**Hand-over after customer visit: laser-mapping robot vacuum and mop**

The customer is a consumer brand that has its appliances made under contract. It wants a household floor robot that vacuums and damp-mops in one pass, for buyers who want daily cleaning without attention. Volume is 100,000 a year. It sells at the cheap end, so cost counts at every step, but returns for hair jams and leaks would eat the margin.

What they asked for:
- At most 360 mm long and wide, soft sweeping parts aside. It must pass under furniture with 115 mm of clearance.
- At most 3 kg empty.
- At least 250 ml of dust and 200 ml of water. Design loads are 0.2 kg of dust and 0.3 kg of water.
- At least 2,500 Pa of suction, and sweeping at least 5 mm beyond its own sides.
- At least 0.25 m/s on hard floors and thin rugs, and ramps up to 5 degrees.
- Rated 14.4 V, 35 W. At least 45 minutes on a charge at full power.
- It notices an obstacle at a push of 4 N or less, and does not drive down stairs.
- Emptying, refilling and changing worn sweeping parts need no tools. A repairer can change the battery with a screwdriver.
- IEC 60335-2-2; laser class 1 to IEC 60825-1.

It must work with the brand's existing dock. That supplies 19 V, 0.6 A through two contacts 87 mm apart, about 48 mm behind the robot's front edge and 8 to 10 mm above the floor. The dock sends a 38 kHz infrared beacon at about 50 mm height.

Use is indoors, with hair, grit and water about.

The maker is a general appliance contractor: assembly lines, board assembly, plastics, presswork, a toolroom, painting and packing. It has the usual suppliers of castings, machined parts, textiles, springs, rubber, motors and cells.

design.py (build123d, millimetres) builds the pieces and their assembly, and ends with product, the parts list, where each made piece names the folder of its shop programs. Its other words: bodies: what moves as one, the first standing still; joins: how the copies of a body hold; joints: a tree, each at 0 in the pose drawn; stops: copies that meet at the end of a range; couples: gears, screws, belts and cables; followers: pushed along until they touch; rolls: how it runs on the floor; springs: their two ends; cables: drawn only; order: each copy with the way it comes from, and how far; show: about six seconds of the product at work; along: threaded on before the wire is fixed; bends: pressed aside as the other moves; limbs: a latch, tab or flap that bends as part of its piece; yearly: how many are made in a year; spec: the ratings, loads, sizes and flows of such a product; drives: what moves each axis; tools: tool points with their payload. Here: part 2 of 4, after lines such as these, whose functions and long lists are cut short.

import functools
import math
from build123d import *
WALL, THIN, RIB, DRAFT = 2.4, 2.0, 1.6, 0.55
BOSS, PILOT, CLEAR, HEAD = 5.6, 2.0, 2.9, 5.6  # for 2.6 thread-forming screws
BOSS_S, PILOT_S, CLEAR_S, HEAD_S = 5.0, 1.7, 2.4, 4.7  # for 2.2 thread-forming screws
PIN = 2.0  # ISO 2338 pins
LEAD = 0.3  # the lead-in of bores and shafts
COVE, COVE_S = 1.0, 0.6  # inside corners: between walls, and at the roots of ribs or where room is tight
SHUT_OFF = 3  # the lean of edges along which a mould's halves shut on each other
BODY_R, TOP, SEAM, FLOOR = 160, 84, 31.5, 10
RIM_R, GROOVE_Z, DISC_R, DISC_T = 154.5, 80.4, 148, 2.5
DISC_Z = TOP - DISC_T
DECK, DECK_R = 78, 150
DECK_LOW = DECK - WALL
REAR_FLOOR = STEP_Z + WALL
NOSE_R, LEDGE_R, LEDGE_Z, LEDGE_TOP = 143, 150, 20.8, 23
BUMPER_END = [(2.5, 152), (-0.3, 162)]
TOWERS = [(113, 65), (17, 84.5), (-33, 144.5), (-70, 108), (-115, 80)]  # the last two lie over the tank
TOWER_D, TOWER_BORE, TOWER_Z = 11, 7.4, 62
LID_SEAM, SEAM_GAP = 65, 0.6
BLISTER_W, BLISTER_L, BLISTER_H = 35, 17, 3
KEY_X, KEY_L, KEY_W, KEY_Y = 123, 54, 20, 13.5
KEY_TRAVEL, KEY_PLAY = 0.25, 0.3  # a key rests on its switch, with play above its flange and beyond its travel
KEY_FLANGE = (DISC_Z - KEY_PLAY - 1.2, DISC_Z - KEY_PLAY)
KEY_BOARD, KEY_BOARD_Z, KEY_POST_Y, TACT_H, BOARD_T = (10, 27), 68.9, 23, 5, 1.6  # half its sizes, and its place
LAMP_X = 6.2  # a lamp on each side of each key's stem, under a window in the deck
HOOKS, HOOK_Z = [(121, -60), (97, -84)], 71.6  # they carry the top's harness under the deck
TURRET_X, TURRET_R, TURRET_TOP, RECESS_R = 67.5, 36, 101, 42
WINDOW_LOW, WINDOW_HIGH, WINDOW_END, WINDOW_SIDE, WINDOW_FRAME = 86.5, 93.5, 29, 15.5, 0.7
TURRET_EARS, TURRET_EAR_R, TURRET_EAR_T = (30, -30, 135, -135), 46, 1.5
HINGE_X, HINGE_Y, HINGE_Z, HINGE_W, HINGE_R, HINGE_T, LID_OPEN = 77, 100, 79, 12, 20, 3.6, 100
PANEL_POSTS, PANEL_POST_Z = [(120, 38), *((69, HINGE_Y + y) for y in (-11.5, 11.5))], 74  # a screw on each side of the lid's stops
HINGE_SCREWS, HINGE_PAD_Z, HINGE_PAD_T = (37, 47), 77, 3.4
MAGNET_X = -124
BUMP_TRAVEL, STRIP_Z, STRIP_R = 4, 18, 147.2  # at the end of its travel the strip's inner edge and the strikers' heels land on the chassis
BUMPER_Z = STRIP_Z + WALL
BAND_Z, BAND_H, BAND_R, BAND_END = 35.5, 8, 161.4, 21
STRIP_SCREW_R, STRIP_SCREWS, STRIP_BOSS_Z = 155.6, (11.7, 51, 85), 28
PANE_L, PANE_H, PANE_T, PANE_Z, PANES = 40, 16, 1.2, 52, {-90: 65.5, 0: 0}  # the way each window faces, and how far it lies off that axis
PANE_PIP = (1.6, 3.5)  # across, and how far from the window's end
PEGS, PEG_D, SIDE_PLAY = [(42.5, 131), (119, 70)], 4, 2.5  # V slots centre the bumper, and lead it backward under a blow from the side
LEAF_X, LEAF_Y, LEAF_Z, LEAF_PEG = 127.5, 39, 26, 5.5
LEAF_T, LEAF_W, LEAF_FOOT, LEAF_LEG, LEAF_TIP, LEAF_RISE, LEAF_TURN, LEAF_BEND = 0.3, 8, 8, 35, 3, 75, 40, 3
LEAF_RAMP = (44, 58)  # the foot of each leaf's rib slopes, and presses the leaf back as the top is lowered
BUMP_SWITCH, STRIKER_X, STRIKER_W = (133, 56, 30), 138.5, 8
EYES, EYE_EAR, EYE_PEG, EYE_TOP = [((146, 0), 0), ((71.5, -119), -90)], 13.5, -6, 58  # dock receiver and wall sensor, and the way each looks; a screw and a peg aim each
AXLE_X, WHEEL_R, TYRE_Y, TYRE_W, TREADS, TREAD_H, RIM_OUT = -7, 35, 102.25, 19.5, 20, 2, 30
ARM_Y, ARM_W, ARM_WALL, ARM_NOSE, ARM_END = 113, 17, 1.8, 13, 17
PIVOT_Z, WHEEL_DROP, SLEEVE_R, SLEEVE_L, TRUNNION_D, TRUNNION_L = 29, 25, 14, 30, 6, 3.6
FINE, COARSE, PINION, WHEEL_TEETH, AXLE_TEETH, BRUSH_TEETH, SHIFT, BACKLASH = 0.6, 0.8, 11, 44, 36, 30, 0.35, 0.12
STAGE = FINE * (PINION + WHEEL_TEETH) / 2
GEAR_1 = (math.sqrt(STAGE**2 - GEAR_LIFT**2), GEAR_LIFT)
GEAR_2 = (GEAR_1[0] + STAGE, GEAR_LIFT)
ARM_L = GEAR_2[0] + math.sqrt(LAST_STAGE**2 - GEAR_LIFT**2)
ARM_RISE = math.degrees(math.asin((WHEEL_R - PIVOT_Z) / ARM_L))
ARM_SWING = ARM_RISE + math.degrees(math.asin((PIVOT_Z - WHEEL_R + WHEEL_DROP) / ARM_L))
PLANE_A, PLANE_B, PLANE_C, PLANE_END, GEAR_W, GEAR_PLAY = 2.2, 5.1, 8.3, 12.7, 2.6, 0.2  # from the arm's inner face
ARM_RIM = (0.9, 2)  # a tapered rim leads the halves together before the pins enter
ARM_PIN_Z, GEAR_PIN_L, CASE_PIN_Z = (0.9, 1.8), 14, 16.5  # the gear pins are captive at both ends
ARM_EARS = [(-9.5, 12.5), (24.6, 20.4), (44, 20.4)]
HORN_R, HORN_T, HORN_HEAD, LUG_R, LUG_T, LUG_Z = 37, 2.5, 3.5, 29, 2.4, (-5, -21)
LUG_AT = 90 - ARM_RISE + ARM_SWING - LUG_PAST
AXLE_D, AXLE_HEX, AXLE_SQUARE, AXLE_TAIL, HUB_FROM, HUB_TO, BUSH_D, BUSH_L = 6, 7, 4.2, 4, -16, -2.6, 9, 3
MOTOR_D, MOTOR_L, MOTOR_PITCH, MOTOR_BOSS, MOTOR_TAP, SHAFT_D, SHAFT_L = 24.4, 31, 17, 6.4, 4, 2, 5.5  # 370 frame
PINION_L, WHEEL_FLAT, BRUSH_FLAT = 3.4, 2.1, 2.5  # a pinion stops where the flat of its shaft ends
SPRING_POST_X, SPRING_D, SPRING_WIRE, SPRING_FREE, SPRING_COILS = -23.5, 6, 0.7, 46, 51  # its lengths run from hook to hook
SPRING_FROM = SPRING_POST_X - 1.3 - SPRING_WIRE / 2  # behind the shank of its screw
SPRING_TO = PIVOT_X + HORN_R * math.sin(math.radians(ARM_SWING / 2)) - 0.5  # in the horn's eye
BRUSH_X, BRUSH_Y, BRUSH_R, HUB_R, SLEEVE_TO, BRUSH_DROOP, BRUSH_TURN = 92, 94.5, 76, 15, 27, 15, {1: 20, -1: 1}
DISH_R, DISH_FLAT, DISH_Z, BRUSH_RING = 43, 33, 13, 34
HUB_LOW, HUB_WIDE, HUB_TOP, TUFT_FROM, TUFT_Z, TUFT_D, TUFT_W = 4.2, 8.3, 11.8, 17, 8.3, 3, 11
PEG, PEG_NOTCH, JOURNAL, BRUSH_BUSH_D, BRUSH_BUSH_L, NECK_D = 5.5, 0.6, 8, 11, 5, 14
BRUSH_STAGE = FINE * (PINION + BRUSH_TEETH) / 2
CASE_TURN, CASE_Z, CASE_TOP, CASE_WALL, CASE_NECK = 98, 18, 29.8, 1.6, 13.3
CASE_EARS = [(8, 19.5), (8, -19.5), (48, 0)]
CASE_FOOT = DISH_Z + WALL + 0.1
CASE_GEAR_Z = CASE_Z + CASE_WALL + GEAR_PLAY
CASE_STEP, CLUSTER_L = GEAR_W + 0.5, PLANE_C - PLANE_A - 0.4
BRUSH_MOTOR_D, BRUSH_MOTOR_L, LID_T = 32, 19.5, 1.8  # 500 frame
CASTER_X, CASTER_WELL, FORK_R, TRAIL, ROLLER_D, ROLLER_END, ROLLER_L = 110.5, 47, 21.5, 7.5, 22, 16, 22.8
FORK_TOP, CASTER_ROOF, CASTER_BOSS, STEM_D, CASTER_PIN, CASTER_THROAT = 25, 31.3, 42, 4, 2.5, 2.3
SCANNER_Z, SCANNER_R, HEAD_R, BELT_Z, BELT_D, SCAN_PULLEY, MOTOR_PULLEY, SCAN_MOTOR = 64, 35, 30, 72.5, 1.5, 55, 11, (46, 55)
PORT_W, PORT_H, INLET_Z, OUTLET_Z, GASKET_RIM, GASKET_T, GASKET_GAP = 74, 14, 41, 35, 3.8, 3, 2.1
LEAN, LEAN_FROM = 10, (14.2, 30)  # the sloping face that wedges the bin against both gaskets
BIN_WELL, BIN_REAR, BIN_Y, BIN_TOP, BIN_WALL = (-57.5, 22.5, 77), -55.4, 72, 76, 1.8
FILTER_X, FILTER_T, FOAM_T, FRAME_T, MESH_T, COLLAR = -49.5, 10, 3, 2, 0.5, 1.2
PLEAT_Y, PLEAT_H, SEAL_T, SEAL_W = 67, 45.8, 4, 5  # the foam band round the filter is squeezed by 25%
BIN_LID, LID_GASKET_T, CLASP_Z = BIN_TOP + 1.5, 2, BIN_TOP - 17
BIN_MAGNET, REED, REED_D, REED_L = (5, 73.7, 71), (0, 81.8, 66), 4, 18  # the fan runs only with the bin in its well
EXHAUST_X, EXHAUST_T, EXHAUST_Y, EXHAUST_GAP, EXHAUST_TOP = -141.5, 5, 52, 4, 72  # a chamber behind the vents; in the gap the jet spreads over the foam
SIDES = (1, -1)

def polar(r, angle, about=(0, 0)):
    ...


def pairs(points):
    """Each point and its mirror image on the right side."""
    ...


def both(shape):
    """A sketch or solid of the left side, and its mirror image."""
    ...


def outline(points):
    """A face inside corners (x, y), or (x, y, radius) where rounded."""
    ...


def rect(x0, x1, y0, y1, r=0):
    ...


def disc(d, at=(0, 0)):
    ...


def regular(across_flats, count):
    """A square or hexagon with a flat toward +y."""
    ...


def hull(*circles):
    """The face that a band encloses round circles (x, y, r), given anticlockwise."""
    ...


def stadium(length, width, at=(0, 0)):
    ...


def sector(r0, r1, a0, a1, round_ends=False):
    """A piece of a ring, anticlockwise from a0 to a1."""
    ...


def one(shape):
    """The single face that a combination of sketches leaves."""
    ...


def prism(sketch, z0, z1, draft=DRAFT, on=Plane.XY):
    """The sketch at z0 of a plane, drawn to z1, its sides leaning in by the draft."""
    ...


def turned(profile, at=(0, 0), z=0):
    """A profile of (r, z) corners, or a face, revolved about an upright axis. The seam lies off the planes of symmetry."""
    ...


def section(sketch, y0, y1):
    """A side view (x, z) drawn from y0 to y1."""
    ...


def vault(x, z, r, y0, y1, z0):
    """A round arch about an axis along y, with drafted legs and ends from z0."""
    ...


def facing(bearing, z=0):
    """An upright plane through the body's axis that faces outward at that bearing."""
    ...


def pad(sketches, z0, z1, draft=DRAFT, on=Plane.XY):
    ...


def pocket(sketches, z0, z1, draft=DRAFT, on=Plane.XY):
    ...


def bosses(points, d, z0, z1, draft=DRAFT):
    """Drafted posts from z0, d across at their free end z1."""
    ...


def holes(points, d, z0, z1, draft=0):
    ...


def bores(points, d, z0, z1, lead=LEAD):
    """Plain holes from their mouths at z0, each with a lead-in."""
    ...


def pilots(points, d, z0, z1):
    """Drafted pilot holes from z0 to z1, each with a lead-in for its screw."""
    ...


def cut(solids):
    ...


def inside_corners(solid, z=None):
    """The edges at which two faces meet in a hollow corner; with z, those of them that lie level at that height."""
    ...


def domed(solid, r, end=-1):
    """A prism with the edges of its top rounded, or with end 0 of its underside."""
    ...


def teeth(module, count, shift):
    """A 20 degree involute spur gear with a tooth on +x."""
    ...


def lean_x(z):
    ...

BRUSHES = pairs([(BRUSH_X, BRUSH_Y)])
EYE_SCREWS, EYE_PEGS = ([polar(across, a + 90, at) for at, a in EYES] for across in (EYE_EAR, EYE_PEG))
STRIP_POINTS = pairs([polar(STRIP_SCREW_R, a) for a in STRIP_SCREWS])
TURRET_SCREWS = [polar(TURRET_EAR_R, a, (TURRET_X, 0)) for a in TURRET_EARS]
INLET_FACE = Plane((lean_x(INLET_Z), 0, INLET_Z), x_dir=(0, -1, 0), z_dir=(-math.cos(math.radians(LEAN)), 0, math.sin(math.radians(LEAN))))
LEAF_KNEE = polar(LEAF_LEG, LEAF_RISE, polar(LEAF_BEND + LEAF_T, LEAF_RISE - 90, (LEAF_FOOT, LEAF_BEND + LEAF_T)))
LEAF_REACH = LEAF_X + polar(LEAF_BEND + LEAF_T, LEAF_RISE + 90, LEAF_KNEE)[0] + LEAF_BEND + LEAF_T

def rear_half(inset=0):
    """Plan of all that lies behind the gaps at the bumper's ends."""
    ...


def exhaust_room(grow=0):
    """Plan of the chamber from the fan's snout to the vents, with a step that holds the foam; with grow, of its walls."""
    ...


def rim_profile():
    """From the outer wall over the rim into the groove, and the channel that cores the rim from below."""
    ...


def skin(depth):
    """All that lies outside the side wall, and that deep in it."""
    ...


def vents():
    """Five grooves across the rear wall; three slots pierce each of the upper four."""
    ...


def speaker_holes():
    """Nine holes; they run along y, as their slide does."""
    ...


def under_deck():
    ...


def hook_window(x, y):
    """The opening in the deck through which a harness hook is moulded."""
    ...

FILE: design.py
def make_upper_shell():
    outside, inside = rim_profile()
    posts, cups, keys = pairs(TOWERS), pairs(PANEL_POSTS), pairs([(KEY_X, KEY_POST_Y)])
    with BuildPart() as p:
        wall = turned([(0, SEAM), (BODY_R, SEAM), *outside, (144, GROOVE_Z), (143, DECK), (0, DECK)])
        add(wall & prism(rear_half(), SEAM, TOP + 1))
        pad(one(disc(2 * DECK_R) & rect(-6, 200, -200, 200)), DECK_LOW, DECK, 0)
        room = turned([(0, SEAM - 1), (0, DECK_LOW), (145, DECK_LOW), (146, DECK + 0.1), *inside, (BODY_R - 2.3, SEAM - 1)])
        cut([room & prism(rear_half(THIN), SEAM - 1, TOP), under_deck()])
        # on the deck
        pad([disc(PEG_D, at) for at in pairs(PEGS)], DECK, GROOVE_Z + 0.5, 2)
        pad(both(rect(HINGE_X - 3, HINGE_X + 3, HINGE_Y - 12, HINGE_Y + 12)), DECK, HINGE_Z + PIN / 2 + 0.1, 0)
        pad([r for s in SIDES for r in both(rect(KEY_X + s * (KEY_W / 2 - 1), KEY_X + s * (KEY_W / 2 + 0.6), 4, 16))], DECK, KEY_FLANGE[0] - KEY_TRAVEL - KEY_PLAY, 0)  # the keys' stops
        # under the deck
        pad([rect(x, x + RIB, s * 20, s * y) for x, y in ((-66, 100), (-84, 75)) for s in SIDES], DECK_LOW + 0.5, DECK_LOW - 4)
        bosses(posts, BOSS, DECK_LOW + 0.5, TOWER_Z)
        bosses(posts[4:6], BOSS + 0.3, DECK + 0.5, DECK_LOW)
        bosses(cups, BOSS + 4, DECK_LOW + 0.5, PANEL_POST_Z - THIN)
        bosses(keys, BOSS_S, DECK_LOW + 0.5, KEY_BOARD_Z + BOARD_T)
        bosses(EYE_SCREWS, BOSS, DECK_LOW + 0.5, EYE_TOP)
        bosses(EYE_PEGS, 4, DECK_LOW + 0.5, EYE_TOP)
        bosses(EYE_PEGS, PIN, EYE_TOP, EYE_TOP - 2, 3)
        roof = one(exhaust_room(RIB) - exhaust_room() + rect(EXHAUST_X - EXHAUST_T / 2 - RIB / 2, EXHAUST_X - EXHAUST_T / 2 + RIB / 2, -EXHAUST_Y - 1, EXHAUST_Y + 1))
        within = turned([(0, SEAM), (BODY_R - 1.5, SEAM), (BODY_R - 1.5, TOP - 1.5), (RIM_R + 0.7, TOP - 1.5), (RIM_R + 0.7, DECK + 1), (145, DECK + 1), (143, DECK - 1), (0, DECK - 1)])
        add(prism(roof, EXHAUST_TOP, TOP, -DRAFT) & within)  # ribs that shut the exhaust chamber and press on its foam
        bosses(TURRET_SCREWS, BOSS_S, DECK_LOW + 0.5, DECK - 6.5)
        bosses([(MAGNET_X, 0)], 9, DECK_LOW + 0.5, DECK - 4.5)
        # openings in the deck
        pocket([disc(2 * HEAD_R + 5, (TURRET_X, 0)), rect(BIN_WELL[0] + 0.2, BIN_WELL[1] - 0.2, -BIN_WELL[2] + 0.2, BIN_WELL[2] - 0.2, 4)], DECK_LOW - 1, DECK + 1, 0)
        pocket(both(rect(HINGE_X - PIN / 2 - 0.05, HINGE_X + PIN / 2 + 0.05, HINGE_Y - 10.2, HINGE_Y + 10.2)), DECK, TOP, 0)
        pocket(both(rect(HINGE_SCREWS[0] - 6, HINGE_X + 5, HINGE_Y - HINGE_W / 2 - 0.3, HINGE_Y + HINGE_W / 2 + 0.3)), DECK_LOW - 1, TOP, 0)
        for x, y, width in ((STRIKER_X, BUMP_SWITCH[1], STRIKER_W + 1), (LEAF_REACH, LEAF_Y, WALL)):
            pocket(both(rect(x - BUMP_TRAVEL - 1.2, DECK_R, y - width / 2 - SIDE_PLAY - 0.3, y + width / 2 + SIDE_PLAY + 0.3)), DECK_LOW - 1, DECK + 1, 0)
        holes(pairs([(KEY_X, KEY_Y)]), 3.8, DECK_LOW - 1, DECK + 1)
        pocket([r for s in SIDES for r in both(rect(KEY_X + s * (LAMP_X - 3), KEY_X + s * (LAMP_X + 2), KEY_Y - 4, KEY_Y + 4, 1))], DECK_LOW - 1, DECK + 1, 0)
        for x, y in HOOKS:
            hook = [(-5.2, DECK_LOW + 0.5), (-5.2, HOOK_Z - RIB, 1), (4.8, HOOK_Z - RIB, 1), (4.8, HOOK_Z + 1.8), (3.6, HOOK_Z + 1.8), (3.6, HOOK_Z), (-3.6, HOOK_Z), (-3.6, DECK_LOW + 0.5)]
            add(section(outline([(x + u, *z) for u, *z in hook]), y - 2, y + 2) & prism(rect(x - 6, x + 6, y - 1.95, y + 1.95), DECK, HOOK_Z - 2))
            pocket(hook_window(x, y), DECK_LOW, DECK + 1, 0)
        holes(cups, BOSS + 0.6, DECK + 0.1, PANEL_POST_Z, DRAFT)
        holes(cups, CLEAR, PANEL_POST_Z - 3, DECK)
        holes([(MAGNET_X, 0)], 6.1, DECK - 3, DECK)
        pilots(posts, PILOT, TOWER_Z, DECK_LOW)
        pilots(keys, PILOT_S, KEY_BOARD_Z + BOARD_T, DECK - 1.3)
        pilots(EYE_SCREWS, PILOT, EYE_TOP, DECK_LOW)
        pilots(TURRET_SCREWS, PILOT_S, DECK, DECK - 7)
        # exhaust and speaker
        grooves, slots = vents()
        cut(grooves)
        cut(slots + speaker_holes())
    return p.part


def top_disc(side):
    """The top disc ahead of the seam (1) or behind it (-1), less the turret's recess."""
    with BuildPart() as p:
        add(turned([(0, DISC_Z), (DISC_R, DISC_Z), (DISC_R, TOP - 0.5), (DISC_R - 0.5, TOP), (0, TOP)]))
        pocket([rect(LID_SEAM + side * SEAM_GAP / 2, -side * 200, -200, 200), disc(2 * RECESS_R + 0.8, (TURRET_X, 0))], DISC_Z - 1, TOP + 1, 0)
    return p.part


def make_front_panel():
    posts, edge = pairs(PANEL_POSTS), LID_SEAM + SEAM_GAP / 2
    with BuildPart() as p:
        add(top_disc(1))
        cut(section(outline([(edge - 0.5, TOP - 2), (edge + 0.75, TOP + 0.5), (edge - 0.5, TOP + 0.5)]), -DISC_R, DISC_R))  # lets the lid's edge pass
        pocket(stadium(KEY_L + 0.4, KEY_W + 0.4).rotate(Axis.Z, 90).moved(Pos(KEY_X, 0)), DISC_Z - 1, TOP + 1, 0)
        # underneath
        pad(sector(DISC_R - 3.2, DISC_R - 1.8, -61, 61), DISC_Z, GROOVE_Z + 0.2, 0)  # keeps the bumper down
        pad(both(rect(edge, edge + THIN, PANEL_POSTS[1][1], PANEL_POSTS[2][1])), DISC_Z, HINGE_Z + HINGE_T / 2, 0)  # the open lid's stops
        pad([r for s in SIDES for r in both(rect(HINGE_X - 3, HINGE_X + 3, HINGE_Y + s * 7, HINGE_Y + s * (7 + RIB)))], DISC_Z, HINGE_Z + PIN / 2 + 0.1, 0)  # keep the hinge pins in
        bosses(posts, BOSS, DISC_Z, PANEL_POST_Z)
        pilots(posts, PILOT, PANEL_POST_Z, DISC_Z + 0.5)
    return p.part


def blister(drop):
    """The raised finger grip at the lid's rear edge: a tilted cylinder."""
    r, tilt = (BLISTER_W**2 / 4 + BLISTER_H**2) / 2 / BLISTER_H - 3, math.atan2(BLISTER_H, BLISTER_L)
    axis = Plane((-DISC_R + BLISTER_L - r * math.sin(tilt), 0, TOP - r * math.cos(tilt) - drop), x_dir=(0, 1, 0), z_dir=(-math.cos(tilt), 0, math.sin(tilt)))
    return prism(disc(2 * r), -3, 30, 0, axis)


def make_lid():
    screws = pairs([(x, HINGE_Y) for x in HINGE_SCREWS])
    with BuildPart() as p:
        add(top_disc(-1))
        add(blister(0) & prism(disc(2 * DISC_R - 1), TOP - 1, TOP + 6, 0))
        cut(blister(DISC_T))
        # underneath
        pad([*both(sector(139.5, 141, 80, 168)), *both(rect(-100, 24, 84, 85.4)), rect(-66, -64.6, -115, 115)], DISC_Z, DISC_Z - 1.2, 0)
        bosses(screws, BOSS_S, DISC_Z, HINGE_PAD_Z)
        bosses([(MAGNET_X, 0)], 8.8, DISC_Z, DECK)
        holes([(MAGNET_X, 0)], 6.1, DECK, DECK + 3.2)
        pilots(screws, PILOT_S, HINGE_PAD_Z, TOP - 1.6)
    return p.part


def hinge_holes():
    pad_z = HINGE_PAD_Z - HINGE_Z
    return [prism(disc(CLEAR_S, (x - HINGE_X, 0)), pad_z, pad_z - HINGE_PAD_T - 1, 0) for x in HINGE_SCREWS]


def make_hinge_arm():
    """A cranked arm about its pin, which lies along y."""
    pad_z, spoke = HINGE_PAD_Z - HINGE_Z, 180 + LID_OPEN
    shape = sector(HINGE_R - HINGE_T, HINGE_R, 188, spoke + 3) + rect(0, HINGE_R - 0.5, -HINGE_T / 2, HINGE_T / 2).rotate(Axis.Z, spoke) + disc(4.8) + rect(HINGE_SCREWS[0] - HINGE_X - 4, -HINGE_R + HINGE_T - 0.6, pad_z - HINGE_PAD_T, pad_z)
    with BuildPart() as p:
        for s in SIDES:
            pad(shape, 0, s * HINGE_W / 2, on=Plane.XZ)
        pocket(disc(PIN + 0.15), -HINGE_W, HINGE_W, 0, Plane.XZ)
        cut(hinge_holes())
    return p.part


def turret_windows():
    """The four openings between the posts, each with its bevelled frame, drawn out along its own axis."""
    sill = lambda a, g: rect(*(s * ((WINDOW_SIDE if a % 180 else WINDOW_END) + g) for s in SIDES), WINDOW_LOW - g, WINDOW_HIGH + g, 1.5 + g)
    r, g = TURRET_R, WINDOW_FRAME
    bevel = turned([(r + 30, WINDOW_LOW - g), (r + 0.1, WINDOW_LOW - g), (r - g, WINDOW_LOW + 0.1), (r - g, WINDOW_HIGH - 0.1), (r + 0.1, WINDOW_HIGH + g), (r + 30, WINDOW_HIGH + g)])
    return {a: (prism(sill(a, 0), 60, 10, on=facing(a)) - prism(disc(2 * r - 5.4), DECK, TURRET_TOP, 0)) + (prism(sill(a, g + 0.1), 60, 10, on=facing(a)) & bevel) for a in (0, 90, 180, 270)}


def make_turret():
    r, ears = TURRET_R, [polar(TURRET_EAR_R, a) for a in TURRET_EARS]
    with BuildPart() as p:
        add(turned([(0, TURRET_TOP), (r - 1.7, TURRET_TOP), (r - 0.1, TURRET_TOP - 1.8), (r + 0.1, DISC_Z), (r + 3, DISC_Z), (RECESS_R - 0.8, TOP), (RECESS_R, TOP), (RECESS_R + 0.06, DECK), (RECESS_R - 1.7, DECK),
                    (RECESS_R - 1.75, DISC_Z - 1.8), (r - 2.1, DISC_Z - 1.8), (r - 2.35, TURRET_TOP - 2.2, 1), (0, TURRET_TOP - 2.2)]))
        pad([rect(RECESS_R - 1, TURRET_EAR_R + 3, -3.2, 3.2, 1).rotate(Axis.Z, a) for a in TURRET_EARS], DECK, DECK + TURRET_EAR_T, 0)
        holes(ears, CLEAR_S, DECK, TOP)
        cut(list(turret_windows().values()))
    return p.part

def key_outline(grow):
    return one(stadium(KEY_L + 2 * grow, KEY_W + 2 * grow).rotate(Axis.Z, 90) & rect(-20, 20, 0.2 + max(-grow, 0), 40))


def make_key():
    with BuildPart() as p:
        pad(key_outline(0), KEY_FLANGE[1], TOP, 2)
        chamfer(p.faces().sort_by(Axis.Z)[-1].edges(), 0.3)
        pad(key_outline(1.2), *KEY_FLANGE, 0)
        pocket(key_outline(-1.5), KEY_FLANGE[0], TOP - 1.6, 2)
        bosses([(0, KEY_Y)], 3.3, TOP - 1.5, KEY_BOARD_Z + BOARD_T + TACT_H)
        holes([(0, KEY_Y)], 1.2, KEY_BOARD_Z + BOARD_T + TACT_H, TOP - 1.6, DRAFT)
    return p.part


# ================================================================ Bumper
def front_half():
    left = [(BUMPER_END[0][0], 0), *BUMPER_END, (200, BUMPER_END[1][1])]
    return outline(left[1:] + [(x, -y) for x, y in left[:0:-1]])


def pane(bearing, grow, depth):
    """A sensor window's outline, from that deep in the wall outward."""
    return prism(stadium(PANE_L + grow, PANE_H + grow, (PANES[bearing], 0)), 120, 185, 0, facing(bearing, PANE_Z)) & skin(depth)


def pane_opening(bearing):
    """The rebate for a sensor window, and the opening behind it."""
    return [pane(bearing, 0.2, PANE_T), pane(bearing, -3, 3)]


def strip_bosses():
    """Plans of the strip's screw bosses, each webbed to the wall over its whole width."""
    return [plan for a in STRIP_SCREWS for plan in both(hull((*polar(STRIP_SCREW_R, a), BOSS_S / 2), (*polar(BODY_R - 1, a), BOSS_S / 2 + 0.5)))]


def over_bosses():
    """Plans of the lanes along x over those bosses."""
    limits = [one(plan & disc(2 * BODY_R - 4)).bounding_box() for plan in strip_bosses()]
    return [rect(-40, 170, box.min.Y - 0.4, box.max.Y + 0.4) for box in limits]


def make_bumper():
    outside, inside = rim_profile()
    wall_in = BODY_R - 2.15
    with BuildPart() as p:
        add(turned([(BODY_R - 0.2, BUMPER_Z), (BODY_R, BAND_Z), *outside, (144, GROOVE_Z), (144, DECK + 0.1), *inside, (wall_in, BUMPER_Z)]))
        channel = turned([(RIM_R + 1, DECK + 0.1), (RIM_R + 3.4, DECK + 0.1), (RIM_R + 3.4, TOP - 1), (RIM_R + 1, TOP - 1)])
        ribs = [rect(0, 170, y - WALL / 2 - 2 * COVE, y + WALL / 2 + 2 * COVE) for _, y in pairs([BUMP_SWITCH[:2], (LEAF_X, LEAF_Y)])]
        add([channel & prism(lane, DECK, TOP, 0) for lane in over_bosses() + ribs])  # the rim is solid over bosses and ribs
        add(prism(front_half(), BAND_Z, 0) + prism(front_half(), BAND_Z, TOP + 1), mode=Mode.INTERSECT)
        # rubbing band
        low, high = BAND_Z - BAND_H / 2, BAND_Z + BAND_H / 2
        band = turned([(BODY_R - 1, low - 0.6), (BAND_R - 0.2, low + 0.6, 0.8), (BAND_R, BAND_Z), (BAND_R - 0.2, high - 0.6, 0.8), (BODY_R - 1, high + 0.6)])
        add(band & section(stadium(400, BAND_H + 0.4, (BAND_END + 200, BAND_Z)), -170, 170))
        # inside
        within = prism(disc(2 * BODY_R - 3), 0, TOP, 0)
        for x, y in PEGS:
            vee = lambda r: [(x, y, r), (x + SIDE_PLAY, y - SIDE_PLAY, r), (x + BUMP_TRAVEL, y - SIDE_PLAY, r), (x + BUMP_TRAVEL, y + SIDE_PLAY, r), (x + SIDE_PLAY, y + SIDE_PLAY, r)]
            root = polar(147, math.degrees(math.atan2(y, x + 2)))
            pad(both(one(hull(*vee(4.4)) + hull((x + 2, y, 6), (*root, 6.5)))), DECK + 0.1, GROOVE_Z, 0)
            pocket(both(hull(*vee(PEG_D / 2))), DECK, TOP, 0)
        rib = lambda x0, x1, y, width, z: prism(rect(x0 - 0.01 * (DECK - z), x1, y - width / 2, y + width / 2), DECK + 0.5, z) & within
        _, y, z = BUMP_SWITCH
        ledge = prism(disc(2 * LEDGE_R + 0.1, (BUMP_TRAVEL, 0)), BUMPER_Z, z)  # a heel under each striker lands on the chassis' ledge before the switch bottoms
        add(both(rib(STRIKER_X + 1, 170, y, WALL, LEDGE_Z) - ledge) + both(rib(STRIKER_X, STRIKER_X + THIN, y, STRIKER_W + 1, z)))
        ramp = section(outline([(LEAF_REACH - 1, LEAF_RAMP[0]), (LEAF_REACH + 6, LEAF_RAMP[0]), (LEAF_REACH, LEAF_RAMP[1]), (LEAF_REACH - 1, LEAF_RAMP[1])]), LEAF_Y - 2, LEAF_Y + 2)
        add(both(rib(LEAF_REACH + 0.18, 170, LEAF_Y, WALL, LEAF_RAMP[0]) - ramp))
        fillet([e for e in inside_corners(p.part) if e.length > LEAF_RAMP[1] - LEAF_RAMP[0] and abs((e % 0.5).Z) > 0.9], COVE)  # along the ribs
        add([prism(plan, STRIP_BOSS_Z, BUMPER_Z, 0.8) & within for plan in strip_bosses()])
        pilots(STRIP_POINTS, PILOT_S, BUMPER_Z, STRIP_BOSS_Z)
        for bearing in PANES:
            cut(pane_opening(bearing))
    return p.part


def make_bumper_strip():
    side_notch = sector(140, 155.2, 58.5, 83.6)
    side_notch = side_notch.fillet_2d(3.5, side_notch.vertices().sort_by_distance((0, 0, 0))[2:])
    with BuildPart() as p:
        add(turned([(STRIP_R, STRIP_Z), (BODY_R - 1.2, STRIP_Z), (BODY_R - 0.2, STRIP_Z + 1.2), (BODY_R - 0.2, BUMPER_Z), (STRIP_R, BUMPER_Z)]))
        add(prism(front_half(), 0, TOP, 0), mode=Mode.INTERSECT)
        pocket([rect(140, 154.4, -18.5, 18.5, 2), *both(side_notch), *(disc(BRUSH_RING + 7, (x + BUMP_TRAVEL / 2, y)) for x, y in BRUSHES)], STRIP_Z - 1, BUMPER_Z + 1, 0)
        pocket(rect(150, BODY_R, -0.3, 0.3), STRIP_Z, STRIP_Z + 0.2, 0)  # the seam line at the nose
        holes(STRIP_POINTS, HEAD_S, STRIP_Z, STRIP_Z + 1.1)
        holes(STRIP_POINTS, CLEAR_S, STRIP_Z, BUMPER_Z)
    return p.part


def pane_pip(bearing):
    """The end of a pip on a window's back, which takes the gate and keeps its vestige out of the rebate."""
    edge = PANES[bearing] + PANE_L / 2
    return facing(bearing, PANE_Z).location * Pos(edge - PANE_PIP[1], 0, math.sqrt((BODY_R - WALL) ** 2 - edge**2))


def make_window(bearing):
    with BuildPart() as p:
        add(pane(bearing, 0, PANE_T))
        pad(disc(PANE_PIP[0]), 0, 10, -DRAFT, Plane(pane_pip(bearing)))
        cut(skin(0))
    return p.part


def make_side_window():
    return make_window(-90)


def make_front_window():
    return make_window(0)


def make_leaf_spring():
    """The origin is under its screw hole."""
    t, r = LEAF_T, LEAF_BEND
    first, second, last = (LEAF_FOOT, r + t), polar(r + t, LEAF_RISE + 90, LEAF_KNEE), LEAF_RISE + LEAF_TURN
    with BuildPart() as p:
        strip = [rect(-4, LEAF_FOOT, 0, t), sector(r, r + t, -90, LEAF_RISE - 90).moved(Pos(*first)), rect(0, LEAF_LEG, -r - t, -r).moved(Location((*first, 0), LEAF_RISE)),
                 sector(r, r + t, LEAF_RISE - 90, last - 90).moved(Pos(*second)), rect(0, LEAF_TIP, -r - t, -r).moved(Location((*second, 0), last))]
        add([section(s, -LEAF_W / 2, LEAF_W / 2) for s in strip])
        holes([(0, 0)], CLEAR, -1, 1)
        holes([(LEAF_PEG, 0)], 2, -1, 1)
    return p.part


# ================================================================ Wheel modules (origin on the arm's pivot, x toward the axle, z outboard)
def arm_outline(inset=0):
    """A flat back along the gear train, and a round end about the axle's gear."""
    guard = FINE * WHEEL_TEETH / 2 + 2.6
    train = hull(*((x, y, r - inset) for x, y, r in ((0, 0, ARM_NOSE), (ARM_L, 1.2, ARM_END - 2.3), (*GEAR_2, guard), (*GEAR_1, guard))))
    return one(train + disc(2 * (ARM_END - inset), (ARM_L, 0)))


def arm_room():
    """Plan of the room for the gears."""
    room = arm_outline(ARM_WALL)
    return room.fillet_2d(2, room.vertices().sort_by_distance((ARM_L, 0, 0))[:2])


def arm_ears(d):
    """Each ear runs into the wall beside it."""
    return [hull((x, y, d / 2), (*polar(3.2, math.degrees(math.atan2(-y, -min(x, 0))), (x, y)), d / 2 + 0.3)) for x, y in ARM_EARS]


def make_arm_inner(side):
    """The gear case's inner half; its sleeve holds the motor and is the arm's pivot."""
    mid, axle = ARM_W / 2, [(ARM_L, 0)]
    with BuildPart() as p:
        pad([arm_outline(), *arm_ears(BOSS_S + 0.2)], mid, 0)
        cut(domed(prism(arm_room(), mid, ARM_WALL), COVE_S, 0))
        pocket(arm_outline(ARM_RIM[0]), mid, mid - ARM_RIM[1] - 0.2, 4)
        pad(disc(2 * SLEEVE_R + 0.6), ARM_WALL - 0.2, -SLEEVE_L, 0.8)
        pad(rect(SLEEVE_R - 1, LUG_R, -LUG_T / 2, LUG_T / 2).rotate(Axis.Z, LUG_AT), *LUG_Z)  # works the drop switch
        cut(domed(prism(disc(MOTOR_D + 0.8), -SLEEVE_L, 0), COVE_S))
        holes([(0, 0)], MOTOR_D + 0.8 + 2 * LEAD, -SLEEVE_L, -SLEEVE_L + 1, 25)
        bosses([GEAR_1], 4.8, 1, PLANE_A - GEAR_PLAY)
        bosses([GEAR_2], 4.8, 1, PLANE_B - GEAR_PLAY)
        bosses(axle, BUSH_D + 4, 1, HUB_TO + 0.3)
        fillet([e for e in inside_corners(p.part, 0) if e.is_closed], COVE_S)
        bores(axle, BUSH_D, ARM_WALL, ARM_WALL - BUSH_L)
        holes(axle, AXLE_D + 0.6, HUB_TO, 0)
        bores([GEAR_1], PIN + 0.08, PLANE_A - GEAR_PLAY, ARM_PIN_Z[0] - 0.1)
        bores([GEAR_2], PIN + 0.08, PLANE_B - GEAR_PLAY, ARM_PIN_Z[1] - 0.1)
        bores([(0, 0)], MOTOR_BOSS + 0.1, 0, mid)
        holes([(0, s * MOTOR_PITCH / 2) for s in SIDES], 2.8, -1, mid)
        pilots(ARM_EARS, PILOT_S, mid, 1.2)
        if side < 0:
            mirror(about=Plane.XZ, mode=Mode.REPLACE)
    return p.part


def make_arm_outer(side):
    """The gear case's outer half, with the trunnion and the spring's horn."""
    mid, axle, inner = ARM_W / 2, [(ARM_L, 0)], ARM_W - ARM_WALL
    horn = polar(HORN_R, 90 + ARM_SWING / 2 - ARM_RISE)
    with BuildPart() as p:
        pad(arm_outline(), mid, ARM_W)
        chamfer(p.faces().sort_by(Axis.Z)[-1].edges(), 1.2)
        pad([*arm_ears(BOSS_S + 0.2), hull((0, 0, 6), (*horn, HORN_HEAD))], mid, mid + HORN_T, 0)
        pad(arm_outline(ARM_RIM[0] + 0.1), mid, mid - ARM_RIM[1], 4)
        cut(domed(prism(arm_room(), mid - ARM_RIM[1], inner), COVE_S))
        bosses([(0, 0)], TRUNNION_D - 0.1, inner + 1, ARM_W + TRUNNION_L)
        bosses([(0, 0)], 5.4, inner + 1, SHAFT_L + 0.4)  # keeps the pinion on its shaft
        holes([(0, 0)], 3, SHAFT_L, ARM_W + TRUNNION_L - 1.6, DRAFT)
        bosses([GEAR_1], 4.8, inner + 1, PLANE_C - GEAR_PLAY)
        bosses([GEAR_2], 4.8, inner + 1, PLANE_END + GEAR_PLAY)
        bosses(axle, BUSH_D + 3.6, inner + 1, PLANE_END + GEAR_PLAY)
        fillet(inside_corners(p.part, inner) + inside_corners(p.part, ARM_W), COVE_S)
        bores(axle, BUSH_D, PLANE_END + GEAR_PLAY, PLANE_END + GEAR_PLAY + BUSH_L)
        bores([GEAR_1], PIN - 0.02, PLANE_C - GEAR_PLAY, ARM_PIN_Z[0] + GEAR_PIN_L)
        bores([GEAR_2], PIN - 0.02, PLANE_END + GEAR_PLAY, ARM_PIN_Z[1] + GEAR_PIN_L)
        holes(ARM_EARS, CLEAR_S, mid, mid + HORN_T)
        holes([horn], 2.5, mid, mid + HORN_T)
        if side < 0:
            mirror(about=Plane.XZ, mode=Mode.REPLACE)
    return p.part


def make_left_arm_inner():
    return make_arm_inner(1)


def make_right_arm_inner():
    return make_arm_inner(-1)


def make_left_arm_outer():
    return make_arm_outer(1)


def make_right_arm_outer():
    return make_arm_outer(-1)


def d_shaft(d, flat):
    return one(disc(d) & rect(-d, flat - d / 2, -d, d))


def make_motor_pinion():
    """For wheel and brush motors; it is pressed on the flat of the shaft."""
    with BuildPart() as p:
        pad(teeth(FINE, PINION, SHIFT), 0, PINION_L, 0)
        pocket(d_shaft(SHAFT_D - 0.04, 1.56), 0, PINION_L, 0)
        chamfer(p.faces().sort_by(Axis.Z)[0].inner_wires()[0].edges(), LEAD)
    return p.part


def cluster(width, module, length):
    with BuildPart() as p:
        pad(teeth(FINE, WHEEL_TEETH, -SHIFT), 0, width, 0)
        pad(teeth(module, PINION, SHIFT), width, length, 0)
        bores([(0, 0)], PIN + 0.1, length, 0)
    return p.part


def make_fine_gear():
    """44 and 11 teeth; one in each wheel arm, two in each brush drive."""
    return cluster(GEAR_W, FINE, CLUSTER_L)


def make_coarse_gear():
    """44 fine and 11 coarse teeth."""
    return cluster(GEAR_W + 0.3, COARSE, PLANE_END - PLANE_B)


def make_axle_gear():
    """Keyed on the axle's hexagon."""
    root = COARSE * (AXLE_TEETH / 2 - 1.55)
    with BuildPart() as p:
        pad(teeth(COARSE, AXLE_TEETH, -SHIFT), PLANE_C, PLANE_END, 0)
        for z0, z1 in ((PLANE_C, PLANE_C + 1.1), (PLANE_END, PLANE_END - 1.1)):
            pocket(one(disc(2 * root - 4) - disc(12)), z0, z1, 5)
        bosses([(0, 0)], 9.4, PLANE_C, ARM_WALL + GEAR_PLAY)
        pocket(regular(AXLE_HEX + 0.06, 6), PLANE_C, PLANE_END, 0)
        pocket(regular(AXLE_HEX + 0.06 + 2 * LEAD, 6), PLANE_END, PLANE_END - 1, 25)
        bores([(0, 0)], AXLE_D + 0.05, PLANE_C, 0)
    return p.part


def make_axle():
    """Two journals, a hexagon for the gear and a square for the wheel."""
    r, tail, end = AXLE_D / 2 - 0.03, AXLE_TAIL / 2, PLANE_END + BUSH_L
    with BuildPart() as p:
        add(turned([(0, HUB_FROM - 2.5), (tail - 0.3, HUB_FROM - 2.5), (tail, HUB_FROM - 2.2), (tail, HUB_FROM - 0.75), (1.6, HUB_FROM - 0.75), (1.6, HUB_FROM - 0.1), (tail, HUB_FROM - 0.1), (tail, HUB_TO),
                    (r - LEAD, HUB_TO), (r, HUB_TO + LEAD), (r, end - 0.4), (r - 0.4, end), (0, end)]))  # the groove takes a DIN 6799 3.2 clip
        pad(regular(AXLE_SQUARE, 4), HUB_FROM + 0.5, HUB_TO, 0)
        pad(regular(AXLE_HEX, 6), PLANE_C, PLANE_END, 0)
    return p.part


def bronze_bush(bore, outside, length):
    """Oil-filled, with lead-ins inside and outside at both ends; each ends in a land for the punch."""
    r0, r1, land = bore / 2, outside / 2 + 0.04, 0.15
    end = [(r0, LEAD), (r0 + land, LEAD), (r0 + land + LEAD, 0), (r1 - land - LEAD, 0), (r1 - land, LEAD), (r1, LEAD)]
    with BuildPart() as p:
        add(turned(end + [(r, length - z) for r, z in end[::-1]]))
    return p.part


def make_axle_bush():
    """ISO 2795 6 x 9."""
    return bronze_bush(AXLE_D, BUSH_D, BUSH_L)


def rim_face():
    """(r, z) of the face on which the tyre is moulded; it is widest at the web."""
    z0 = TYRE_Y - TYRE_W / 2 - ARM_Y
    return [(RIM_OUT - 0.06, z0), (RIM_OUT, HUB_FROM + 1), (RIM_OUT - 0.15, z0 + TYRE_W)]


def make_wheel():
    (_, z0), _, (_, z1) = rim_face()
    web, inner = HUB_FROM + THIN, RIM_OUT - THIN
    with BuildPart() as p:
        add(turned([*rim_face(), (inner + 0.15, z1), (inner, web), (8.8, web), (8.65, z1), (7.25, z1), (7.1, web), (4.5, web), (4.35, HUB_TO), (0, HUB_TO), (0, HUB_FROM), (inner, HUB_FROM), (inner + 0.06, z0)]))
        pad([rect(8, inner + 1, -0.75, 0.75).rotate(Axis.Z, 60 * k) for k in range(6)], web, web + 7)
        fillet(inside_corners(p.part), COVE)
        pocket(regular(AXLE_SQUARE + 0.28, 4), HUB_TO, HUB_FROM)
        pocket(regular(AXLE_SQUARE + 0.28 + 2 * LEAD, 4), HUB_TO, HUB_TO - 1, 25)
    return p.part


def make_tyre():
    """Two rows of blocks, half a pitch apart."""
    (_, z0), _, (_, z1) = rim_face()
    mid, base, step = (z0 + z1) / 2, WHEEL_R - TREAD_H, 360 / TREADS
    with BuildPart() as p:
        add(turned([*rim_face()[::-1], (base - 0.15, z0), (base, mid), (base - 0.15, z1)]))
        for end, turn in ((z0, 0), (z1, 0.5)):
            pad([sector(base - 1, WHEEL_R, (k + turn - 0.3) * step, (k + turn + 0.3) * step) for k in range(TREADS)], mid, end, 0.8)
    return p.part


def coil(outside, wire, length):
    with BuildPart() as p:
        Cylinder(outside / 2, length, align=(Align.CENTER, Align.CENTER, Align.MIN))
        holes([(0, 0)], outside - 2 * wire, 0, length)
    return p.part


def make_wheel_spring():
    """10.3 N at the horn, and its own weight, press the wheel down with 8 N, less than it carries with the tank off; 4.5 N are left at the horn when it hangs."""
    length, r = SPRING_TO - SPRING_FROM, (SPRING_D - SPRING_WIRE) / 2
    hook = 2 * r - SPRING_WIRE / 2
    with BuildPart() as p:
        add(coil(SPRING_D, SPRING_WIRE, length - 2 * hook).moved(Pos(0, 0, hook)))
        with BuildSketch(Plane.XZ):
            with Locations((0, r), (0, length - r)):
                Circle(SPRING_D / 2)
                Circle(SPRING_D / 2 - SPRING_WIRE, mode=Mode.SUBTRACT)
            with Locations((0, 2 * r), (0, length - 2 * r)):
                Rectangle(2 * r, SPRING_WIRE)
            Rectangle(SPRING_D, length, align=(Align.CENTER, Align.MIN), mode=Mode.INTERSECT)
        extrude(amount=SPRING_WIRE / 2, both=True)
    return p.part


# ================================================================ Brush drives (origin on the floor under the brush, x along the gear train)
def case_outline(inset=0):
    big, small = FINE * WHEEL_TEETH / 2 + 2.6 - inset, FINE * BRUSH_TEETH / 2 + 2.6 - inset
    return one(hull((0, 0, small), (BRUSH_STAGE, 0, big)) + hull((BRUSH_STAGE, 0, big), (BRUSH_STAGE + STAGE, 0, big)))


def case_ears():
    return [hull((x, y, 3.4), (x - 6 * (y == 0), 0.7 * y, 4.5)) for x, y in CASE_EARS]


def make_brush_case():
    pins, floor = [(BRUSH_STAGE, 0), (BRUSH_STAGE + STAGE, 0)], CASE_Z + CASE_WALL
    with BuildPart() as p:
        pad(case_outline(), CASE_TOP, CASE_Z)
        pad(case_ears(), CASE_TOP, CASE_TOP - THIN, 0)
        pocket(case_outline(CASE_WALL), CASE_TOP, floor)
        bosses([(0, 0)], NECK_D, CASE_Z + 1, CASE_NECK)
        bosses(pins, 4.6, CASE_Z + 1, CASE_FOOT)
        bosses(pins[1:], 4.6, CASE_Z + 1, CASE_GEAR_Z + CASE_STEP - 0.1)
        bores([(0, 0)], BRUSH_BUSH_D, floor, floor - BRUSH_BUSH_L)
        holes([(0, 0)], JOURNAL + 0.8, CASE_NECK, floor)
        bores(pins[:1], PIN - 0.03, floor, CASE_FOOT)  # this pin lies between the chassis and the motor's pinion
        bores(pins[1:], PIN - 0.03, CASE_GEAR_Z + CASE_STEP - 0.1, CASE_PIN_Z)
        holes(CASE_EARS, CLEAR, 0, CASE_TOP)
    return p.part


def make_brush_bush():
    """ISO 2795 8 x 11."""
    return bronze_bush(JOURNAL, BRUSH_BUSH_D, BRUSH_BUSH_L)


def make_brush_case_lid():
    """Carries the motor."""
    top, pin = CASE_TOP + LID_T, [(BRUSH_STAGE + STAGE, 0)]
    with BuildPart() as p:
        pad([case_outline(), *case_ears()], CASE_TOP, top, 0)
        pad(one(case_outline(CASE_WALL + 0.15) - case_outline(CASE_WALL + 1.15)), CASE_TOP, CASE_TOP - 0.9, 0)
        bosses(pin, 4.6, CASE_TOP, CASE_GEAR_Z + CASE_STEP + CLUSTER_L + GEAR_PLAY)
        bosses([(-5.5, 0)], 2.6, CASE_TOP, CASE_GEAR_Z + GEAR_W + 0.5)  # keeps the shaft down when a brush is pushed on
        bores(pin, PIN + 0.08, CASE_GEAR_Z + CASE_STEP + CLUSTER_L + GEAR_PLAY, CASE_PIN_Z + GEAR_PIN_L + 0.1)
        bores([(BRUSH_STAGE, 0)], MOTOR_BOSS + 0.1, top, CASE_Z)
        holes([(BRUSH_STAGE, s * MOTOR_PITCH / 2) for s in SIDES], 2.8, CASE_Z, top)
        holes(CASE_EARS, CLEAR, CASE_Z, top)
    return p.part


def peg_notches(depth, reach=1):
    """Two notches across the peg, with 45 degree flanks, into which the brush clicks."""
    x, z = PEG / 2, HUB_TOP - 2.5
    notch = section(outline([(x + reach, z - 1.4), (x + 1 - depth, z - 1.4), (x - depth, z - 0.4), (x - depth, z + 0.4), (x + 1 - depth, z + 1.4), (x + reach, z + 1.4)]), -x - 0.5, x + 0.5)
    return [notch.rotate(Axis.Z, a) for a in (0, 180)]


def make_brush_shaft():
    """Gear, journal and square peg in one."""
    top = CASE_GEAR_Z + GEAR_W + 0.3
    with BuildPart() as p:
        pad(regular(PEG, 4), HUB_TOP, HUB_LOW + THIN + 0.3, 0)
        chamfer(p.faces().sort_by(Axis.Z)[0].edges(), 0.6)
        cut(peg_notches(PEG_NOTCH))
        r = JOURNAL / 2 - 0.04
        add(turned([(0, HUB_TOP), (r - 0.05, HUB_TOP), (r, HUB_TOP + 0.5), (r, CASE_GEAR_Z), (0, CASE_GEAR_Z)]))
        pad(teeth(FINE, BRUSH_TEETH, -SHIFT), CASE_GEAR_Z, top, 0)
        holes([(0, 0)], 3, top, HUB_TOP - 1, DRAFT)
    return p.part


def make_felt_washer():
    """Keeps hair out of the brush's bearing."""
    with BuildPart() as p:
        pad(one(disc(NECK_D + 2.5) - disc(JOURNAL - 0.3)), 0, CASE_NECK - HUB_TOP, 0)
    return p.part


def tuft_level(r):
    """The height of a free tuft's middle at that radius."""
    return TUFT_Z - (r - TUFT_FROM) * math.tan(math.radians(BRUSH_DROOP))


@functools.cache
def make_bristle_tuft(free=False):
    """A bundle of nylon bristles along +x that fans out flat. Free, it is straight and ends 7.5 below the floor, which bends it until its tip lies flat."""
    held, w, tip = SLEEVE_TO + 0.5, TUFT_D / 2 + 0.5, 0.6

    def fibre(side):
        root, bend = (held, tuft_level(held) + side), Vector(*polar(1, -BRUSH_DROOP))
        start = [Edge.make_line((TUFT_FROM, tuft_level(TUFT_FROM) + side), root)]
        if free:
            return start + [Edge.make_line(root, (BRUSH_R, tuft_level(BRUSH_R) + side * tip))]
        level = tip + side * tip
        lands = (held + (root[1] - level) / math.tan(math.radians(BRUSH_DROOP / 2)), level)
        return start + [Edge.make_tangent_arc(root, bend, lands), Edge.make_line(lands, (BRUSH_R, level))]

    upper, lower = map(fibre, SIDES)
    fan = [(TUFT_FROM, w), (held, w), (held + 18, 3), (BRUSH_R, TUFT_W / 2)]
    with BuildPart() as p:
        add(section(Face(Wire([*upper, *lower, Edge.make_line(upper[0] @ 0, lower[0] @ 0), Edge.make_line(upper[-1] @ 1, lower[-1] @ 1)])), -TUFT_W, TUFT_W))
        add(prism(outline(fan + [(x, -y) for x, y in fan[::-1]]), -20, 20, 0), mode=Mode.INTERSECT)
        pocket([outline([(held + 20, k * 1.2), (BRUSH_R + 1, k * 2.3 - 0.25), (BRUSH_R + 1, k * 2.3 + 0.25)]) for k in (-1.5, -0.5, 0.5, 1.5)], -20, 20, 0)
    return p.part


def hub_dome(inset):
    r, low = HUB_R - inset, HUB_LOW + inset
    return Face(Wire([Edge.make_three_point_arc((0, low), (0.6 * r, low + 0.33 * (HUB_WIDE - low)), (r, HUB_WIDE)), *Wire.make_polygon([(r, HUB_WIDE), (r - 0.1 + inset / 10, HUB_TOP), (0, HUB_TOP), (0, low)], close=False).edges()]))


def make_brush_hub():
    end = tuft_level(SLEEVE_TO)
    sleeve = outline([(HUB_R - 3, TUFT_Z - 2.2), (TUFT_FROM, TUFT_Z - 2.2), (SLEEVE_TO, end - 2.2), (SLEEVE_TO, end + 2.4), (TUFT_FROM, TUFT_Z + 2.6), (HUB_R - 3, TUFT_Z + 2.8)])
    with BuildPart() as p:
        add(turned(hub_dome(0)))
        add([section(sleeve, -3.3, 3.3).rotate(Axis.Z, 120 * k) for k in range(3)])
        cut(turned(hub_dome(THIN)))
        bosses([(0, 0)], PEG + 5.5, HUB_LOW + 1.5, HUB_TOP)
        cut(prism(regular(PEG - 0.08, 4), HUB_TOP, HUB_LOW + THIN, 0) - peg_notches(PEG_NOTCH - 0.05))
        cut([make_bristle_tuft(True).rotate(Axis.Z, 120 * k) for k in range(3)])
    return p.part


# ================================================================ Caster (origin on the floor under the stem)
def pin_seat(pin, throat, at, y0, y1):
    """A seat for a pin along y, which clicks in through a narrower throat below."""
    x, z = at
    mouth = outline([(x - throat / 2, z), (x - throat / 2, z - pin / 2 - 0.3), (x - pin / 2 - 0.4, z - 8), (x + pin / 2 + 0.4, z - 8), (x + throat / 2, z - pin / 2 - 0.3), (x + throat / 2, z)])
    return section(one(disc(pin, at) + mouth), y0, y1)


def roller_room(grow):
    x, y, end = ROLLER_D / 2 + 0.7 + grow, ROLLER_L / 2 + 0.3 + grow, ROLLER_END / 2 + 0.9 + grow
    return outline([(TRAIL - x, -5), (TRAIL - end, -y), (TRAIL + end, -y), (TRAIL + x, -5), (TRAIL + x, 5), (TRAIL + end, y), (TRAIL - end, y), (TRAIL - x, 5)])


def make_caster_fork():
    low, wide, top, wall, roof = 5, 16, FORK_TOP, 1.8, ROLLER_D + 0.8
    dome = lambda w: turned([(0, low + w), (FORK_R - w - 0.3, low + w, wide - low - w), (FORK_R - w, top + w), (0, top + w)])
    with BuildPart() as p:
        add(dome(0))
        cut(dome(wall))
        inside = dome(0.9)
        add(prism(roller_room(wall), low, roof + wall) & inside)
        add(prism(rect(TRAIL - 2.8, TRAIL + 2.8, -18, 18), low, ROLLER_D / 2 + 3) & inside)
        bosses([(0, 0)], STEM_D + 4.4, roof + 0.5, CASTER_ROOF)
        room = prism(roller_room(0), low - 1, roof)
        cut(room.fillet(COVE, room.edges().group_by(Axis.Z)[-1] + room.edges().group_by(Axis.Z)[1]))
        cut(vault(TRAIL, ROLLER_D / 2, 3.3, -ROLLER_L / 2 - 0.9, ROLLER_L / 2 + 0.9, low - 1))  # the roller's hub, which bears its gate, runs free
        cut(pin_seat(CASTER_PIN, CASTER_THROAT, (TRAIL, ROLLER_D / 2), -15.2, 15.2))
        holes([(0, 0)], STEM_D - 0.06, roof + 1, CASTER_ROOF)
    return p.part


def make_caster_roller():
    """A barrel about z, cored from both ends."""
    r, end, h = ROLLER_D / 2, ROLLER_END / 2, ROLLER_L / 2
    barrel = Face(Wire([Edge.make_three_point_arc((end, -h), (r, 0), (end, h)), *Wire.make_polygon([(end, h), (0, h), (0, -h), (end, -h)], close=False).edges()]))
    with BuildPart() as p:
        add(turned(barrel))
        cut([turned([(2.9, s * h), (end - 1, s * h), (end - 1.2, s), (3.1, s)]) for s in SIDES])
        for s in SIDES:
            holes([(0, 0)], CASTER_PIN + 0.4, s * h, 0, DRAFT)
    return p.part


STEM_L = CASTER_BOSS - ROLLER_D - 1.6


def make_caster_stem():
    """Its head's underside is z = 0."""
    r = STEM_D / 2
    with BuildPart() as p:
        add(turned([(0, -STEM_L), (r - 0.4, -STEM_L), (r, -STEM_L + 0.6), (r, 0), (r + 1.5, 0), (r + 1.5, 1.4, 0.4), (0, 1.4)]))
    return p.part


# ================================================================ Dust bin, filters and fan
BIN_FACE = INLET_FACE.offset(GASKET_GAP)
GRIP_X, CLASP_X, BARBS, BARB_W = -13, (-51, -5), (FILTER_X + FILTER_T / 2, -12), 8  # one barb of each clasp lies in line with the filter's seal
BARB_Y, CATCH_Z = BIN_Y + 1.3, CLASP_Z - 0.05
GUIDES, GUIDE_Y = (FILTER_X - RIB - 0.3, FILTER_X + FILTER_T + FOAM_T + FRAME_T + 0.3), 64.5  # behind and ahead of the filter cartridge


def port(grow=0):
    return rect(-PORT_W / 2 - grow, PORT_W / 2 + grow, -PORT_H / 2 - grow, PORT_H / 2 + grow, 1 + grow / 2)


def bin_front(z):
    return lean_x(z) - GASKET_GAP / math.cos(math.radians(LEAN))


def bin_body(inset, top):
    """The bin's outside, or with inset its inside."""
    low, lean = REAR_FLOOR + inset, (BIN_TOP - OUTLET_Z) * math.tan(math.radians(DRAFT))
    tub = prism(rect(BIN_REAR - lean + inset, 40, -BIN_Y + inset, BIN_Y - inset, 4 - inset), top, low)
    tub &= section(outline([(-70, low), (bin_front(low) - inset, low), (bin_front(top) - inset, top), (-70, top)]), -80, 80)
    return tub.fillet(COVE, [e for e in tub.edges() if e.center().Z < low + 0.1 or e.center().X > 0 and e.center().Z < top - 0.1])


def bin_ports():
    """The inlet, drawn out forward, and the outlet, drawn out backward."""
    inlet_z = BIN_FACE.origin.Z
    return [prism(port(-1), 4, 40, 0, facing(0, inlet_z)), prism(port(), -BIN_REAR - 3, 80, 0, facing(180, OUTLET_Z))]


def bin_rim(grow):
    return rect(BIN_REAR - 0.4 - min(grow, 1), bin_front(BIN_TOP) + min(grow, 1), -BIN_Y - grow, BIN_Y + grow, 4 + min(grow, 0))


def make_dust_bin():
    (x, y, z), wall_y = BIN_MAGNET, BIN_Y - BIN_WALL - 0.45
    with BuildPart() as p:
        add(bin_body(0, BIN_TOP))
        pad(bin_rim(2), BIN_TOP - THIN, BIN_TOP, 0)
        pad([r for barb in BARBS for s in SIDES for r in both(rect(barb + s * 1.8, barb + s * (1.8 + RIB), BIN_Y - 1, BIN_Y + 2))], BIN_TOP - THIN, CLASP_Z)  # the clasps catch under these
        pad(rect(x - 4.4, x + 4.4, BIN_Y - 1, y + 2.8), BIN_TOP, z - 3)
        pocket(rect(x - 3.05, x + 3.05, y - 1.55, y + 1.55), z - 3, z + 3, 0)  # for the magnet
        cut(bin_body(BIN_WALL, BIN_TOP + 0.1))
        for x in GUIDES:
            foot = [(x - 0.2, GUIDE_Y), (x - 0.2, wall_y, COVE_S), (x - 1.8, wall_y), (x - 1.8, wall_y + 1.3)]
            pad(both(outline(foot + [(2 * x + RIB - u, *v) for u, *v in foot[::-1]])), REAR_FLOOR + 1, BIN_TOP - 5)
            pad(rect(x, x + RIB, -GUIDE_Y - 1, GUIDE_Y + 1), REAR_FLOOR + 1, REAR_FLOOR + BIN_WALL + 2, 0)
        cut(bin_ports())
    return p.part


def barb_lanes(z0, y1):
    """The tapered ways from z0 up through the cover, out to y1, by which the clasps' barbs are moulded."""
    lean = (CATCH_Z - z0) * math.tan(math.radians(SHUT_OFF))
    lanes = [prism(rect(x - BARB_W / 2 + lean, x + BARB_W / 2 - lean, BARB_Y + lean, 90), z0, BIN_LID + THIN, -SHUT_OFF) for x in BARBS]
    return [lane & prism(rect(-80, 40, 0, y1), 0, TOP, 0) for lane in lanes]


def make_bin_cover():
    """With a grip bar between two finger wells, three deep ribs that keep it flat on its gasket, and a wide clasp at each end."""
    low, top, edge, catch = BIN_LID, BIN_LID + THIN, BIN_Y + 2.2, CATCH_Z
    wells = lambda g: [rect(GRIP_X + s * (2.8 - g), GRIP_X + s * (16 + g), -22 - g, 22 + g, 3 + g) for s in SIDES]
    with BuildPart() as p:
        pad(bin_rim(2), low, top, 0)
        lip = one(bin_rim(-BIN_WALL - 0.8) - bin_rim(-BIN_WALL - 2)) & rect(GUIDES[1], 40, -80, 80)
        pad(lip, low, low - 3, 0)
        pad([rect(x, x + RIB, -GUIDE_Y + 0.5, GUIDE_Y - 0.5) for x in (*GUIDES, 9)], low, low - 9, 1)
        add([domed(prism(well, low + 0.5, top - 13, 2), COVE + RIB, 0) for well in wells(RIB)])
        fillet(inside_corners(p.part, low), COVE_S)
        cut([domed(prism(well, top, top - 13 + RIB, 2), COVE, 0) for well in wells(0)])
        pad(both(rect(*CLASP_X, BIN_Y, edge + 2)), low, top, 0)
        plate = outline([(edge - 1, top), (edge - 1, low), (edge + 0.2, low, COVE), (edge + 0.42, catch - 4), (edge + 1.78, catch - 4), (edge + 2, low), (edge + 2, top)])
        barb = outline([(edge + 1, low), (edge + 0.2, low), (edge, catch), (BARB_Y, catch), (BARB_Y + 0.1, catch - 0.5), (edge + 0.42, catch - 4), (edge + 1, catch - 4)])
        add(both(prism(plate, -60, 0, 0, Plane.YZ) & prism(rect(*CLASP_X, 60, 90), low, catch - 5)))
        cut([solid for lane in barb_lanes(catch, edge + 0.2) for solid in both(lane)])
        add([solid for lane in barb_lanes(catch - 5, edge + 2) for solid in both(prism(barb, -60, 0, 0, Plane.YZ) & lane)])
    return p.part


def make_cover_gasket():
    """Soft EPDM sponge, 10 kPa at its squeeze of 25%."""
    with BuildPart() as p:
        pad(one(bin_rim(0.7) - bin_rim(-BIN_WALL)), 0, LID_GASKET_T, 0)
    return p.part


FILTER_FACE = Plane((FILTER_X, 0, (REAR_FLOOR + BIN_WALL + BIN_LID) / 2), x_dir=(0, 1, 0), z_dir=(1, 0, 0))
COLLAR_L = FOAM_T + FILTER_T - SEAL_W - 1.5


def pleat_outline(grow=0):
    return rect(-PLEAT_Y - grow, PLEAT_Y + grow, -PLEAT_H / 2 - grow, PLEAT_H / 2 + grow)


def filter_band():
    with BuildPart() as p:
        pad(one(pleat_outline(SEAL_T) - pleat_outline()), 1, 1 + SEAL_W, 0)
    return p.part


def make_pleated_filter():
    """Its paper is drawn thicker than it is, and without its pores."""
    w, pleats = PLEAT_Y - 2, 27
    zigzag = [(-w - 0.5 + k * (w + 0.5) / pleats, 1 if k % 2 else FILTER_T - 2) for k in range(2 * pleats + 1)]
    with BuildPart() as p:
        pad(one(pleat_outline() - pleat_outline(-2)), 0, FILTER_T, 0)
        add(section(outline(zigzag + [(x, z + 1) for x, z in zigzag[::-1]]), -PLEAT_H / 2 + 1, PLEAT_H / 2 - 1))
    return p.part


def make_foam_filter():
    with BuildPart() as p:
        pad(pleat_outline(), 0, FOAM_T, 0)
    return p.part


def make_mesh():
    """Woven nylon with 0.25 mm openings, drawn without them."""
    with BuildPart() as p:
        pad(pleat_outline(-2), 0, MESH_T, 0)
    return p.part

def make_mesh_frame():
    """Moulded over the mesh. Its collar caps foam and pleated filter, so that the filter's band holds all three in the tipped bin."""
    windows, bar, rim = 4, 2.5, 4.5
    pitch = (2 * (PLEAT_Y - rim) + bar) / windows
    with BuildPart() as p:
        pad(pleat_outline(COLLAR + 0.15), -COLLAR_L, FRAME_T)
        pocket(pleat_outline(0.15), -COLLAR_L, 0)
        pocket(pleat_outline(-2), 0, MESH_T, 0)
        window = rect(-(pitch - bar) / 2, (pitch - bar) / 2, rim - PLEAT_H / 2, PLEAT_H / 2 - rim, 2)
        pocket([window.moved(Pos((k - (windows - 1) / 2) * pitch, 0)) for k in range(windows)], FRAME_T, 0, 0)
    return p.part


FLAP_T, FLAP_TOP, FLAP_ROOT, FLAP_OPEN = 0.5, PORT_H / 2 + 7, PORT_H / 2 + 1.5, 60
FLAP_FACE = BIN_FACE.offset(BIN_WALL * math.cos(math.radians(LEAN)))


def make_bin_flap():
    """Lies inside the inlet; about 60 Pa bend it open."""
    with BuildPart() as p:
        pad(rect(-PORT_W / 2 - 1, PORT_W / 2 + 1, -PORT_H / 2 - 1, FLAP_TOP, 1.5), 0, FLAP_T, 0)
    return p.part


def make_port_gasket():
    with BuildPart() as p:
        pad(one(port(GASKET_RIM) - port()), 0, GASKET_T, 0)
    return p.part


def make_exhaust_foam():
    with BuildPart() as p:
        pad(rect(-EXHAUST_Y, EXHAUST_Y, 0, EXHAUST_TOP + 1.5 - REAR_FLOOR, 1), 0, EXHAUST_T, 0)
    return p.part
